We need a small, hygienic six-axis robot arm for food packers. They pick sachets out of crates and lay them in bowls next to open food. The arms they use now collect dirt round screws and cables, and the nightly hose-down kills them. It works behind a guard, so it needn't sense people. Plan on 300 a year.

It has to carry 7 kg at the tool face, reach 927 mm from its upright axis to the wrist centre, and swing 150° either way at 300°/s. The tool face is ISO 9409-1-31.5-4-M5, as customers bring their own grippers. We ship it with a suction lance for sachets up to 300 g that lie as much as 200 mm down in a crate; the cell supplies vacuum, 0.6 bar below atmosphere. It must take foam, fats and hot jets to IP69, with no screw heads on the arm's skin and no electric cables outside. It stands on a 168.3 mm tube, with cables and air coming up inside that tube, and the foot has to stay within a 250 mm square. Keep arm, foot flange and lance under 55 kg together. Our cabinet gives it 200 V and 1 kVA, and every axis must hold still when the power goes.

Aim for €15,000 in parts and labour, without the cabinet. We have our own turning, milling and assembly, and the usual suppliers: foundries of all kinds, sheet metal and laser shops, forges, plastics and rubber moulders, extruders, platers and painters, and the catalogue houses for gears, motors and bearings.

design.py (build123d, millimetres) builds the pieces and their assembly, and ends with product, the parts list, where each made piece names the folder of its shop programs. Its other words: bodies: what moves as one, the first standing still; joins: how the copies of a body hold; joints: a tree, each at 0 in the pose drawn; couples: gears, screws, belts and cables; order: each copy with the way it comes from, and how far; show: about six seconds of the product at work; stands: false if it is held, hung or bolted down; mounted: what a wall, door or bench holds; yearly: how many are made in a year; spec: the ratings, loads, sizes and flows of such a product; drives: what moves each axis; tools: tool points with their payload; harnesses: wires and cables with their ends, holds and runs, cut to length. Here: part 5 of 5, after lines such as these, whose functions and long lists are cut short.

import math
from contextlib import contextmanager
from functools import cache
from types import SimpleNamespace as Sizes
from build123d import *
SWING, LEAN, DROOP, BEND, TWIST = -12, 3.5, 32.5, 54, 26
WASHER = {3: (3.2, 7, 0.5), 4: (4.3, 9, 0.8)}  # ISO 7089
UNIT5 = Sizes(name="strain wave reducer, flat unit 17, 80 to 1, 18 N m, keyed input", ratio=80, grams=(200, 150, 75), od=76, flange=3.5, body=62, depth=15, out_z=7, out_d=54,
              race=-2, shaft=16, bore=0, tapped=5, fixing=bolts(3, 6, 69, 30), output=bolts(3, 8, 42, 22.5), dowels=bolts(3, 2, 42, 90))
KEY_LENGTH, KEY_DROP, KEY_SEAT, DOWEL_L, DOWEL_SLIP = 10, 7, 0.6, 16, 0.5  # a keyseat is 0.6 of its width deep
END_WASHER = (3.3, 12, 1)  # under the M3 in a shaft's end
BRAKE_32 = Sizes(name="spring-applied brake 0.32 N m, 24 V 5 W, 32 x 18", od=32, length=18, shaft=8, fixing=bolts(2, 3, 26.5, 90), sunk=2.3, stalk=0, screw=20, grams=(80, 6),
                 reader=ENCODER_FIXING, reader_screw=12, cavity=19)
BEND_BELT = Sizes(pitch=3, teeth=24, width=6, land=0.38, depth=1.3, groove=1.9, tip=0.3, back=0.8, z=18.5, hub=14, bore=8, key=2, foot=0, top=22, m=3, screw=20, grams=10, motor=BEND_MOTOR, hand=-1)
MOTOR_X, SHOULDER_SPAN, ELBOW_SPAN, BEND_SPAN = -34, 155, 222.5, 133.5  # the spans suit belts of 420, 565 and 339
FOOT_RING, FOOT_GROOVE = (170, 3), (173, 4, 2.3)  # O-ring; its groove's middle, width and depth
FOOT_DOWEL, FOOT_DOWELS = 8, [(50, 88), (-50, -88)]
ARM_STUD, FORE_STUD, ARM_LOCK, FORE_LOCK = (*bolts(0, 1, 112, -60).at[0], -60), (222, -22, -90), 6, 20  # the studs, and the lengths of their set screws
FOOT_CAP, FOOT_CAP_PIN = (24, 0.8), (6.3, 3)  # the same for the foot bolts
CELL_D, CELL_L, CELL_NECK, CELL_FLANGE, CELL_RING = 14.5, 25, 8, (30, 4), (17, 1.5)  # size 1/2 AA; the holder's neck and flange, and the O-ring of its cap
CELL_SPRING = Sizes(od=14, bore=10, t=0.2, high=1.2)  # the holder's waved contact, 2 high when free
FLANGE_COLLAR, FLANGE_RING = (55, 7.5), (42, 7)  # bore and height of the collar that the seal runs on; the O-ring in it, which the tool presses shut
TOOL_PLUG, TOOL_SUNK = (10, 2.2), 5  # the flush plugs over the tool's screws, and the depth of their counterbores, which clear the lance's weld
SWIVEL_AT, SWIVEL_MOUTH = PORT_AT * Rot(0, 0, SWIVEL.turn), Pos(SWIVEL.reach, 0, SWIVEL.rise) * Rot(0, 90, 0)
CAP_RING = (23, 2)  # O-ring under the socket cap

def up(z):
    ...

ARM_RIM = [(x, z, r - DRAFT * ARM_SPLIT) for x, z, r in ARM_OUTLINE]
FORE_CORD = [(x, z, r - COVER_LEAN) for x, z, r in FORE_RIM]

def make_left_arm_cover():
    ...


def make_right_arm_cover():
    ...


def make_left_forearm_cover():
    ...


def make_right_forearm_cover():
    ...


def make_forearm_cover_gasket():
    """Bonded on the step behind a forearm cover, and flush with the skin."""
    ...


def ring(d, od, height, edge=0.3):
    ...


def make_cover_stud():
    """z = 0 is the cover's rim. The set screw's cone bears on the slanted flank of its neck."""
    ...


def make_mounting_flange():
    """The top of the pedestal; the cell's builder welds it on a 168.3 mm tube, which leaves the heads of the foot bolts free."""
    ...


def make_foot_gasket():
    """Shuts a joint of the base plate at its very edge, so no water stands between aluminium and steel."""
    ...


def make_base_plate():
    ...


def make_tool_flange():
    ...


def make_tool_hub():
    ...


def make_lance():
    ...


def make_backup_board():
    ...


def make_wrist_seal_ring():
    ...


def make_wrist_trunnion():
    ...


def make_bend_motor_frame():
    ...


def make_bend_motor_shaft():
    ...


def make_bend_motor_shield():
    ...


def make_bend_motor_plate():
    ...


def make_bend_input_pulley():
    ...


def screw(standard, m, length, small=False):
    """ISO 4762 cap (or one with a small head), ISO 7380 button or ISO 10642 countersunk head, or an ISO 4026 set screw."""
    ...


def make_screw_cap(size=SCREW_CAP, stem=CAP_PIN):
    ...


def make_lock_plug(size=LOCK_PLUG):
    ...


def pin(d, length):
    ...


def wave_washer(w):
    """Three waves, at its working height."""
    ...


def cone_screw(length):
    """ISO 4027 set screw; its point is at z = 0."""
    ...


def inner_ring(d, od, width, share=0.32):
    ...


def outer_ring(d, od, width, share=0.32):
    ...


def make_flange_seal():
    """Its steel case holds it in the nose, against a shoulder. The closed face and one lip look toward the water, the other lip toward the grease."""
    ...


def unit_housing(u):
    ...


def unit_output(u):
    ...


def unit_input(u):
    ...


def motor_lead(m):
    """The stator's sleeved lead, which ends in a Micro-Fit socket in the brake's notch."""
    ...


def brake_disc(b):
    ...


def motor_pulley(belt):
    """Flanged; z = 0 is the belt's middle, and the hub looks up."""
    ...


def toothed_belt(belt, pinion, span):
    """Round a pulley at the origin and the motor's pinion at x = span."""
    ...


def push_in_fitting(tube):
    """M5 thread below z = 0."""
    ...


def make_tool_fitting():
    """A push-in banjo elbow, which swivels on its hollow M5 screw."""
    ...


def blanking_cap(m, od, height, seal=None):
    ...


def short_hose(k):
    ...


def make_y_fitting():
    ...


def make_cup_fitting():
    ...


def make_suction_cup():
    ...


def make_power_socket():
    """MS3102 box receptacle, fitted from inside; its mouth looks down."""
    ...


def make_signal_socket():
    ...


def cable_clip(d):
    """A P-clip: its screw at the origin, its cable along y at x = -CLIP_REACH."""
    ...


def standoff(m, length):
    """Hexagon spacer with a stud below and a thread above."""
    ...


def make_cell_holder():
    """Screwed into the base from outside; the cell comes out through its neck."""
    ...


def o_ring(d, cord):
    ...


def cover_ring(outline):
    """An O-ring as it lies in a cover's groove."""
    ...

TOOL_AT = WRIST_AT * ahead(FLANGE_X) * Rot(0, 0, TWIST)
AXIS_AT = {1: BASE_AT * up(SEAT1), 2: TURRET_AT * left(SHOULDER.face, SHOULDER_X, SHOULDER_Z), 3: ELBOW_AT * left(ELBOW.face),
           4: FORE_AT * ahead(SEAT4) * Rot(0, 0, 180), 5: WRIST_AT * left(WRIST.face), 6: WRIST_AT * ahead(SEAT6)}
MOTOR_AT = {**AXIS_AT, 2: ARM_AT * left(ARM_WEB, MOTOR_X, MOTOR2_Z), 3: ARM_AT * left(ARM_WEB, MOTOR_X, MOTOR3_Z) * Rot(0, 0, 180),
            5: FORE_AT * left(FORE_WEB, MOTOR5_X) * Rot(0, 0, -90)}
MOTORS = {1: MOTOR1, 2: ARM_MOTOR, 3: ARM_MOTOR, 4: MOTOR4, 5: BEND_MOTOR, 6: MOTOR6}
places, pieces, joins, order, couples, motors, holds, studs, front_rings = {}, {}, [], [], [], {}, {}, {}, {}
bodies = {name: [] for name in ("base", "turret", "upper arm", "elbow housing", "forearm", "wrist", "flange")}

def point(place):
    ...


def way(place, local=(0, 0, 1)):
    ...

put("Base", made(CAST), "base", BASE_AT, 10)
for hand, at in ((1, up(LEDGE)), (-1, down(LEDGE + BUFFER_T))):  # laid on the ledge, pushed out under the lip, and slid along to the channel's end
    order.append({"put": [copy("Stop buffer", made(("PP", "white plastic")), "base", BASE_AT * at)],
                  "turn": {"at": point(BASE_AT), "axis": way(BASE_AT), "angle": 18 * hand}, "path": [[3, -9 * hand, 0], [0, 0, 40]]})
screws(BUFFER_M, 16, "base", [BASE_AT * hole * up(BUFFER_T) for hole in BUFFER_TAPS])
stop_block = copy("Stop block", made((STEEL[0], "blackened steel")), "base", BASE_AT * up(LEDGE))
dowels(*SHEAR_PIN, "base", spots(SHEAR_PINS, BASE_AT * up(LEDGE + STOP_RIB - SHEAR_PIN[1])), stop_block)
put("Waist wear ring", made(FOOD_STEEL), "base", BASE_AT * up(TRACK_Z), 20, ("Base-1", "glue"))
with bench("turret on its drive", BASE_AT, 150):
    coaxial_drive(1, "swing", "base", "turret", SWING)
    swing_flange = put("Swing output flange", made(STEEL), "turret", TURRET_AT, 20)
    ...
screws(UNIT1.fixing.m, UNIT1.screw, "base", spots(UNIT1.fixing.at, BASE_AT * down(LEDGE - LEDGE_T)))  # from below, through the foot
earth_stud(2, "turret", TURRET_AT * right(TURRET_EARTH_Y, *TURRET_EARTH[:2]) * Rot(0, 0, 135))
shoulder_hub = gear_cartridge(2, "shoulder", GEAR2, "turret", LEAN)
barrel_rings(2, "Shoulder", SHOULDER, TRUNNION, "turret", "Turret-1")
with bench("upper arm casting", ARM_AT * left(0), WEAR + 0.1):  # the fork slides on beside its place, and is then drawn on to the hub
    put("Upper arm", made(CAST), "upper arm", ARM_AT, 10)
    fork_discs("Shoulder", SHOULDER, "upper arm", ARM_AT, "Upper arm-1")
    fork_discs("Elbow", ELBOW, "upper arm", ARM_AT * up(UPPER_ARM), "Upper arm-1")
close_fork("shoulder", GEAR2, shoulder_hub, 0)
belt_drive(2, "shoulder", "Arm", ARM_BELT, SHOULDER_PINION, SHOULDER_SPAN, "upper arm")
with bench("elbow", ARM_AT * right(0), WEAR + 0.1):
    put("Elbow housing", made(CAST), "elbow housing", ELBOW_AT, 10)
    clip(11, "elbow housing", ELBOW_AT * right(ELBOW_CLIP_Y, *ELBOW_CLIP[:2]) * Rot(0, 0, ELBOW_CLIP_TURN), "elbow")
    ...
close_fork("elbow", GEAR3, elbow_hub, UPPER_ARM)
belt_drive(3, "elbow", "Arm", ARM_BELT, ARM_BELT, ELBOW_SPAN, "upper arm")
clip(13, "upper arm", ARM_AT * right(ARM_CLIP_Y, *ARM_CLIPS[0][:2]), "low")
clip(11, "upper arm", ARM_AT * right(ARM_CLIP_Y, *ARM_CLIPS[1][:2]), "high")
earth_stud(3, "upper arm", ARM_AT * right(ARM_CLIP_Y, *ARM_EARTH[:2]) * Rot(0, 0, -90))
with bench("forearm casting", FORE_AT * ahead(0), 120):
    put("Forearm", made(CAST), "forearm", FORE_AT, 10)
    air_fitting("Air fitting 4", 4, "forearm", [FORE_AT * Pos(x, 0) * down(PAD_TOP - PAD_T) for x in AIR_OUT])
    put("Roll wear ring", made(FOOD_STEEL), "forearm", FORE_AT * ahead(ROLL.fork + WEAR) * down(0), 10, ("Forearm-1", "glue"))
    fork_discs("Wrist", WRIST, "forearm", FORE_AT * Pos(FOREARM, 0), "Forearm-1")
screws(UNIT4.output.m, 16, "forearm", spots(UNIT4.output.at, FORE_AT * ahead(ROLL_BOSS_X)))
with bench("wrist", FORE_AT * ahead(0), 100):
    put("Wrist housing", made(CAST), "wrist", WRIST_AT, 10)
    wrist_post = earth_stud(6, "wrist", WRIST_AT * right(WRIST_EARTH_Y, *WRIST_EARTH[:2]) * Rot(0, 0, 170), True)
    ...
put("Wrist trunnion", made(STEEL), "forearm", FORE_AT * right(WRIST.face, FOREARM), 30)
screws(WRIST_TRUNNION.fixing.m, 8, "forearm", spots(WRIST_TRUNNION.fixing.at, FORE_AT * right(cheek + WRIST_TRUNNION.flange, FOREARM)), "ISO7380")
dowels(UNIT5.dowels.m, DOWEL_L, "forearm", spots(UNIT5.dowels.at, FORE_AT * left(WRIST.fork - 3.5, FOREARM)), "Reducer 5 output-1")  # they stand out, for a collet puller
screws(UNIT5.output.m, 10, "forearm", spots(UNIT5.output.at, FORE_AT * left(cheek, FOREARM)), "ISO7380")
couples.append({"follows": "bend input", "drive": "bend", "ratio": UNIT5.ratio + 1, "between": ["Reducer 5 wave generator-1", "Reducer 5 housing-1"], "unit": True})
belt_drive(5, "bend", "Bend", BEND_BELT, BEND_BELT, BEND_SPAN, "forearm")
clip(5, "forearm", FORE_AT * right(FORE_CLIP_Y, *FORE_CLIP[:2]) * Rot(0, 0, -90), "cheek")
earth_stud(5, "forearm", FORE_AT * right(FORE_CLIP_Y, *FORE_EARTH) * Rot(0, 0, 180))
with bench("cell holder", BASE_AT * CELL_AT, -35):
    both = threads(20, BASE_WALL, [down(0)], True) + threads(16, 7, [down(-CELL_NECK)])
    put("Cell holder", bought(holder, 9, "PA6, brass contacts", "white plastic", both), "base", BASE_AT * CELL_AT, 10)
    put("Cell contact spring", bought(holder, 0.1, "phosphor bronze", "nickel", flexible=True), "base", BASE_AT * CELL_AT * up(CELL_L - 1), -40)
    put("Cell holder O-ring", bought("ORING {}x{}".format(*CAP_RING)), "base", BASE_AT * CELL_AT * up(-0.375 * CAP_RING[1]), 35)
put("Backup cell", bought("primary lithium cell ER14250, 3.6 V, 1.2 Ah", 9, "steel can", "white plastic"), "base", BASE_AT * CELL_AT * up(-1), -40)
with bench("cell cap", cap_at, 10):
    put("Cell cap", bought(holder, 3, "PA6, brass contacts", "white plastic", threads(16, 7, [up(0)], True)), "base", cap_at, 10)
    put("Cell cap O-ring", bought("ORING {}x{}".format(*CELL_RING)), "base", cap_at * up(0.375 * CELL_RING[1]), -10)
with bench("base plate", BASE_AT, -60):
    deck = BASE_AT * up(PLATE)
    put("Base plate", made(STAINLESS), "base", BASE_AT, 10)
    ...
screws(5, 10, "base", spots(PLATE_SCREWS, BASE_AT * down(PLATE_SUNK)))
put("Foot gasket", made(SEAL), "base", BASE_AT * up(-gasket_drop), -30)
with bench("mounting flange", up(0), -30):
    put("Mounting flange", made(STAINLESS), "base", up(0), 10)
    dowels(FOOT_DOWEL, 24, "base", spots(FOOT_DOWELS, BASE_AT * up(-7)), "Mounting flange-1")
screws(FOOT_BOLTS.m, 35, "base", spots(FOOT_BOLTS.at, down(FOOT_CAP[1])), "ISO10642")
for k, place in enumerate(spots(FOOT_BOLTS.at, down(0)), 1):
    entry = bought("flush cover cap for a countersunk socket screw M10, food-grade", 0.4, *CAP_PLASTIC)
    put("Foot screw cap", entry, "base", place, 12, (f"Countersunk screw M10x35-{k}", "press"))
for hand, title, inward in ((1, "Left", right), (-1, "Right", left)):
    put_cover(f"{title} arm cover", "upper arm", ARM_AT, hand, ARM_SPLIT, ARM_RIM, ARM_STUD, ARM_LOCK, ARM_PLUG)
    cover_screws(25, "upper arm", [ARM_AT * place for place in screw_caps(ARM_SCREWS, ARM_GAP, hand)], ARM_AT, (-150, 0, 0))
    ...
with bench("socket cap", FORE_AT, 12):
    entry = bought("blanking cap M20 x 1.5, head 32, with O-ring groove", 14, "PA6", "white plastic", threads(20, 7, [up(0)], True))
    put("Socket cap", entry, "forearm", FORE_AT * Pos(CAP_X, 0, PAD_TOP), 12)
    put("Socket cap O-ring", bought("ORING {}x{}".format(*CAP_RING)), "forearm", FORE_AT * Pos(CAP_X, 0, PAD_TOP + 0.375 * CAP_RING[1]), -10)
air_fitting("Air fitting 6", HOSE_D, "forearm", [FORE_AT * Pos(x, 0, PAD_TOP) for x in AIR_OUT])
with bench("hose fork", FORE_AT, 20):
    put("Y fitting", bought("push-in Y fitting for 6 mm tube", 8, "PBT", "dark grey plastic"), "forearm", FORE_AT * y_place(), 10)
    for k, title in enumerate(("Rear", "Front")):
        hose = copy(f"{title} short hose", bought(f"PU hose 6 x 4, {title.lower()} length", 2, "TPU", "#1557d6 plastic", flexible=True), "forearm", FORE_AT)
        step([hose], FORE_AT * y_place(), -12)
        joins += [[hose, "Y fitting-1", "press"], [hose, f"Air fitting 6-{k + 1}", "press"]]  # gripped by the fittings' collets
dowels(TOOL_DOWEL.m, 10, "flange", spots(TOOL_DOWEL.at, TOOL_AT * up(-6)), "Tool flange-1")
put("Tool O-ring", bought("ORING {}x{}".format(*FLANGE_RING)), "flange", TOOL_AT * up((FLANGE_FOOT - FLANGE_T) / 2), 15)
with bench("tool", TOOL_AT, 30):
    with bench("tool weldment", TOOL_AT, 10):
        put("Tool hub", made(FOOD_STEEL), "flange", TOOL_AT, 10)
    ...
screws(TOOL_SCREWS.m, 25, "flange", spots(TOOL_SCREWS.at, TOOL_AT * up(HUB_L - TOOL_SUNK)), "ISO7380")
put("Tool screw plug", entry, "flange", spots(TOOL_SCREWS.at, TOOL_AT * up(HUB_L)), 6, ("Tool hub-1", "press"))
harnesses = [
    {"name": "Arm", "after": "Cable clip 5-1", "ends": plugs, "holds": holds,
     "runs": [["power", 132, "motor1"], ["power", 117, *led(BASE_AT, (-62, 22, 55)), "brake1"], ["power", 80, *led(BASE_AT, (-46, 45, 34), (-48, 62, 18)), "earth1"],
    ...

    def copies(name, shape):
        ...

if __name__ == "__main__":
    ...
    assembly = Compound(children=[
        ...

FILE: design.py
        *copies("Brake 32 disc", brake_disc(BRAKE_32)),  # Brake 32 disc
        *copies("Cap screw M2x20", screw("ISO4762", 2, 20)),  # Cap screw M2x20
        *copies("Stator lead 50x10", motor_lead(MOTORS[6])),  # Stator lead 50x10
        *copies("Reducer 5 housing", unit_housing(UNIT5)),  # Reducer 5 housing
        *copies("Reducer 5 output", unit_output(UNIT5)),  # Reducer 5 output
        *copies("Reducer 5 wave generator", unit_input(UNIT5)),  # Reducer 5 wave generator
        *copies("Cap screw M3x8", screw("ISO4762", 3, 8)),  # Cap screw M3x8
        *copies("Ball bearing 40x52 outer ring", outer_ring(40, 52, 7, 0.32)),  # Ball bearing 40x52 outer ring
        *copies("Ball bearing 40x52 inner ring", inner_ring(40, 52, 7, 0.32)),  # Ball bearing 40x52 inner ring
        *copies("Wrist seal ring", make_wrist_seal_ring()),  # Wrist seal ring
        *copies("Tool flange", make_tool_flange()),  # Tool flange
        *copies("Countersunk screw M3x8", screw("ISO10642", 3, 8)),  # Countersunk screw M3x8
        *copies("Flange seal", make_flange_seal()),  # Flange seal
        *copies("Wrist trunnion", make_wrist_trunnion()),  # Wrist trunnion
        *copies("Button screw M3x8", screw("ISO7380", 3, 8)),  # Button screw M3x8
        *copies("Dowel 3x16", pin(3, DOWEL_L)),  # Dowel 3x16
        *copies("Button screw M3x10", screw("ISO7380", 3, 10)),  # Button screw M3x10
        *copies("Bend motor frame", make_bend_motor_frame()),  # Bend motor frame
        *copies("Bend motor shaft", make_bend_motor_shaft()),  # Bend motor shaft
        *copies("Ball bearing 8x19 outer ring", outer_ring(8, 19, 6, 0.32)),  # Ball bearing 8x19 outer ring
        *copies("Ball bearing 8x19 inner ring", inner_ring(8, 19, 6, 0.32)),  # Ball bearing 8x19 inner ring
        *copies("Bend motor shield", make_bend_motor_shield()),  # Bend motor shield
        *copies("Bend motor plate", make_bend_motor_plate()),  # Bend motor plate
        *copies("Bend motor pulley", motor_pulley(BEND_BELT)),  # Bend motor pulley
        *copies("Set screw M3x4", screw("ISO4026", 3, 4)),  # Set screw M3x4
        *copies("Washer M3", ring(*WASHER[3], 0)),  # Washer M3
        *copies("Bend input pulley", make_bend_input_pulley()),  # Bend input pulley
        *copies("Bend pulley washer", ring(*END_WASHER, 0)),  # Bend pulley washer
        *copies("Button screw M3x20", screw("ISO7380", 3, 20)),  # Button screw M3x20
        *copies("Bend belt", toothed_belt(BEND_BELT, BEND_BELT, BEND_SPAN)),  # Bend belt
        *copies("Cable clip 5", cable_clip(5)),  # Cable clip 5
        *copies("Base plate", make_base_plate()),  # Base plate
        *copies("Power socket", make_power_socket()),  # Power socket
        *copies("Signal socket", make_signal_socket()),  # Signal socket
        *copies("Standoff M3", standoff(3, 6)),  # Standoff M3
        *copies("Backup board", make_backup_board()),  # Backup board
        *copies("Cap screw M3x6", screw("ISO4762", 3, 6)),  # Cap screw M3x6
        *copies("Cell holder", make_cell_holder()),  # Cell holder
        *copies("Cell contact spring", wave_washer(CELL_SPRING)),  # Cell contact spring
        *copies("Cell holder O-ring", o_ring(*CAP_RING)),  # Cell holder O-ring
        *copies("Backup cell", ring(0, CELL_D, CELL_L)),  # Backup cell
        *copies("Cell cap", blanking_cap(16, 22, 3.5, CELL_RING)),  # Cell cap
        *copies("Cell cap O-ring", o_ring(*CELL_RING)),  # Cell cap O-ring
        *copies("Foot O-ring", o_ring(*FOOT_RING)),  # Foot O-ring
        *copies("Base gasket", make_foot_gasket()),  # Base gasket
        *copies("Foot gasket", make_foot_gasket()),  # Foot gasket
        *copies("Cap screw M5x10", screw("ISO4762", 5, 10)),  # Cap screw M5x10
        *copies("Mounting flange", make_mounting_flange()),  # Mounting flange
        *copies("Dowel 8x24", pin(FOOT_DOWEL, 24)),  # Dowel 8x24
        *copies("Countersunk screw M10x35", screw("ISO10642", 10, 35)),  # Countersunk screw M10x35
        *copies("Foot screw cap", make_screw_cap(FOOT_CAP, FOOT_CAP_PIN)),  # Foot screw cap
        *copies("Arm cover O-ring", cover_ring(ARM_RIM)),  # Arm cover O-ring
        *copies("Cover stud", make_cover_stud()),  # Cover stud
        *copies("Cone screw M5x6", cone_screw(ARM_LOCK)),  # Cone screw M5x6
        *copies("Left arm cover", make_left_arm_cover()),  # Left arm cover
        *copies("Set screw plug", make_lock_plug()),  # Set screw plug
        *copies("Screw cap", make_screw_cap()),  # Screw cap
        *copies("Countersunk screw M4x25", screw("ISO10642", 4, 25)),  # Countersunk screw M4x25
        *copies("Forearm cover gasket", make_forearm_cover_gasket()),  # Forearm cover gasket
        *copies("Forearm cover O-ring", cover_ring(FORE_CORD)),  # Forearm cover O-ring
        *copies("Left forearm cover", make_left_forearm_cover()),  # Left forearm cover
        *copies("Countersunk screw M4x12", screw("ISO10642", 4, 12)),  # Countersunk screw M4x12
        *copies("Cone screw M5x20", cone_screw(FORE_LOCK)),  # Cone screw M5x20
        *copies("Right arm cover", make_right_arm_cover()),  # Right arm cover
        *copies("Right forearm cover", make_right_forearm_cover()),  # Right forearm cover
        *copies("Socket cap", blanking_cap(20, 32, 8, CAP_RING)),  # Socket cap
        *copies("Socket cap O-ring", o_ring(*CAP_RING)),  # Socket cap O-ring
        *copies("Air fitting 6", push_in_fitting(6)),  # Air fitting 6
        *copies("Y fitting", make_y_fitting()),  # Y fitting
        *copies("Rear short hose", short_hose(0)),  # Rear short hose
        *copies("Front short hose", short_hose(1)),  # Front short hose
        *copies("Dowel 5x10", pin(5, 10)),  # Dowel 5x10
        *copies("Tool O-ring", o_ring(*FLANGE_RING)),  # Tool O-ring
        *copies("Tool fitting", make_tool_fitting()),  # Tool fitting
        *copies("Tool hub", make_tool_hub()),  # Tool hub
        *copies("Lance", make_lance()),  # Lance
        *copies("Cup fitting", make_cup_fitting()),  # Cup fitting
        *copies("Suction cup", make_suction_cup()),  # Suction cup
        *copies("Button screw M5x25", screw("ISO7380", 5, 25)),  # Button screw M5x25
        *copies("Tool screw plug", make_lock_plug(TOOL_PLUG)),  # Tool screw plug
    ])


def hinge(name, on, moves, place, travel=None, drawn=0):
    joint = {"name": name, "type": "hinge", "on": on, "moves": moves, "at": point(place), "axis": way(place)}
    return {**joint, "range": [end - drawn for end in travel]} if travel else joint


# Axis: name, its two links, range from the upright pose, angle as drawn, rated and peak N m, degrees a second.
# Rated is the reducer's torque or, if less, the motor's at 70% efficiency; peak and speed are the reducer's limits.
AXES = {1: ("swing", "base", "turret", (-170, 170), SWING, 118, 304, 360),
        2: ("shoulder", "turret", "upper arm", (-65, 145), LEAN, 178, 433, 285),
        3: ("elbow", "upper arm", "elbow housing", (-190, 70), DROOP, 82, 178, 410),
        4: ("roll", "elbow housing", "forearm", (-190, 190), 0, 22, 43, 545),
        5: ("bend", "forearm", "wrist", (-135, 135), BEND, 18, 37, 540),
        6: ("twist", "wrist", "flange", (-360, 360), TWIST, 11, 23, 870)}

product = {
    "name": "Hygienic six-axis robot arm, 7 kg, with suction lance",
    "yearly": 300,
    "pieces": pieces,
    "bodies": bodies,
    "joins": joins,
    "joints": [hinge(*axis[:3], AXIS_AT[n], *axis[3:5]) for n, axis in AXES.items()]
    + [hinge(f"{AXES[n][0]} input", on, f"{AXES[n][0]} input", AXIS_AT[n]) for n, on in ((2, "upper arm"), (3, "upper arm"), (5, "forearm"))]
    + [hinge(f"{axis[0]} rotor", "upper arm" if n == 2 else axis[1], f"{axis[0]} rotor", MOTOR_AT[n]) for n, axis in AXES.items()],
    "couples": couples,
    "drives": [{"joint": axis[0], "by": [motors[n]["stator"], motors[n]["rotor"]], "rated": axis[5], "peak": axis[6], "speed": axis[7], "brake": True} for n, axis in AXES.items()],
    "tools": [{"on": "Tool flange-1", "at": point(TOOL_AT), "payload_kg": 7}],
    "harnesses": harnesses,
    "order": order,
    "show": [{"move": {"swing": 55, "shoulder": -5, "elbow": -25, "bend": 30}, "seconds": 1.1},
             {"move": {"swing": 60, "shoulder": 24, "elbow": -28, "roll": 25, "bend": 0, "twist": 40}, "seconds": 1},
             {"move": {"swing": 50, "shoulder": -10, "elbow": -30, "roll": 0, "bend": 40, "twist": 0}, "seconds": 0.9},
             {"move": {"swing": -115, "shoulder": -5, "elbow": -25, "bend": 30, "twist": 90}, "seconds": 1.5},
             {"move": {"swing": -115, "shoulder": 22, "elbow": -12, "bend": -10}, "seconds": 0.8},
             {"move": {"swing": 0, "shoulder": 0, "elbow": 0, "roll": 0, "bend": 0, "twist": 0}, "seconds": 1.3}],
    "stands": False,
    "mounted": ["Mounting flange-1"],
    "spec": {"grams": 48000, "volts": 200, "watts": 1000, "ip": 69,
             "loads": [{"in": "Forearm-1", "bar": -0.3}],  # the leak test draws a vacuum through the hole of the forearm's socket cap, which loads the lips from outside, as wash water does
             "flows": [{"of": "air", "bar": 1, "in": point(tip * up(6)), "out": point(TOOL_AT * SWIVEL_AT * SWIVEL_MOUTH * up(-6)), "bore": 2}]},
}
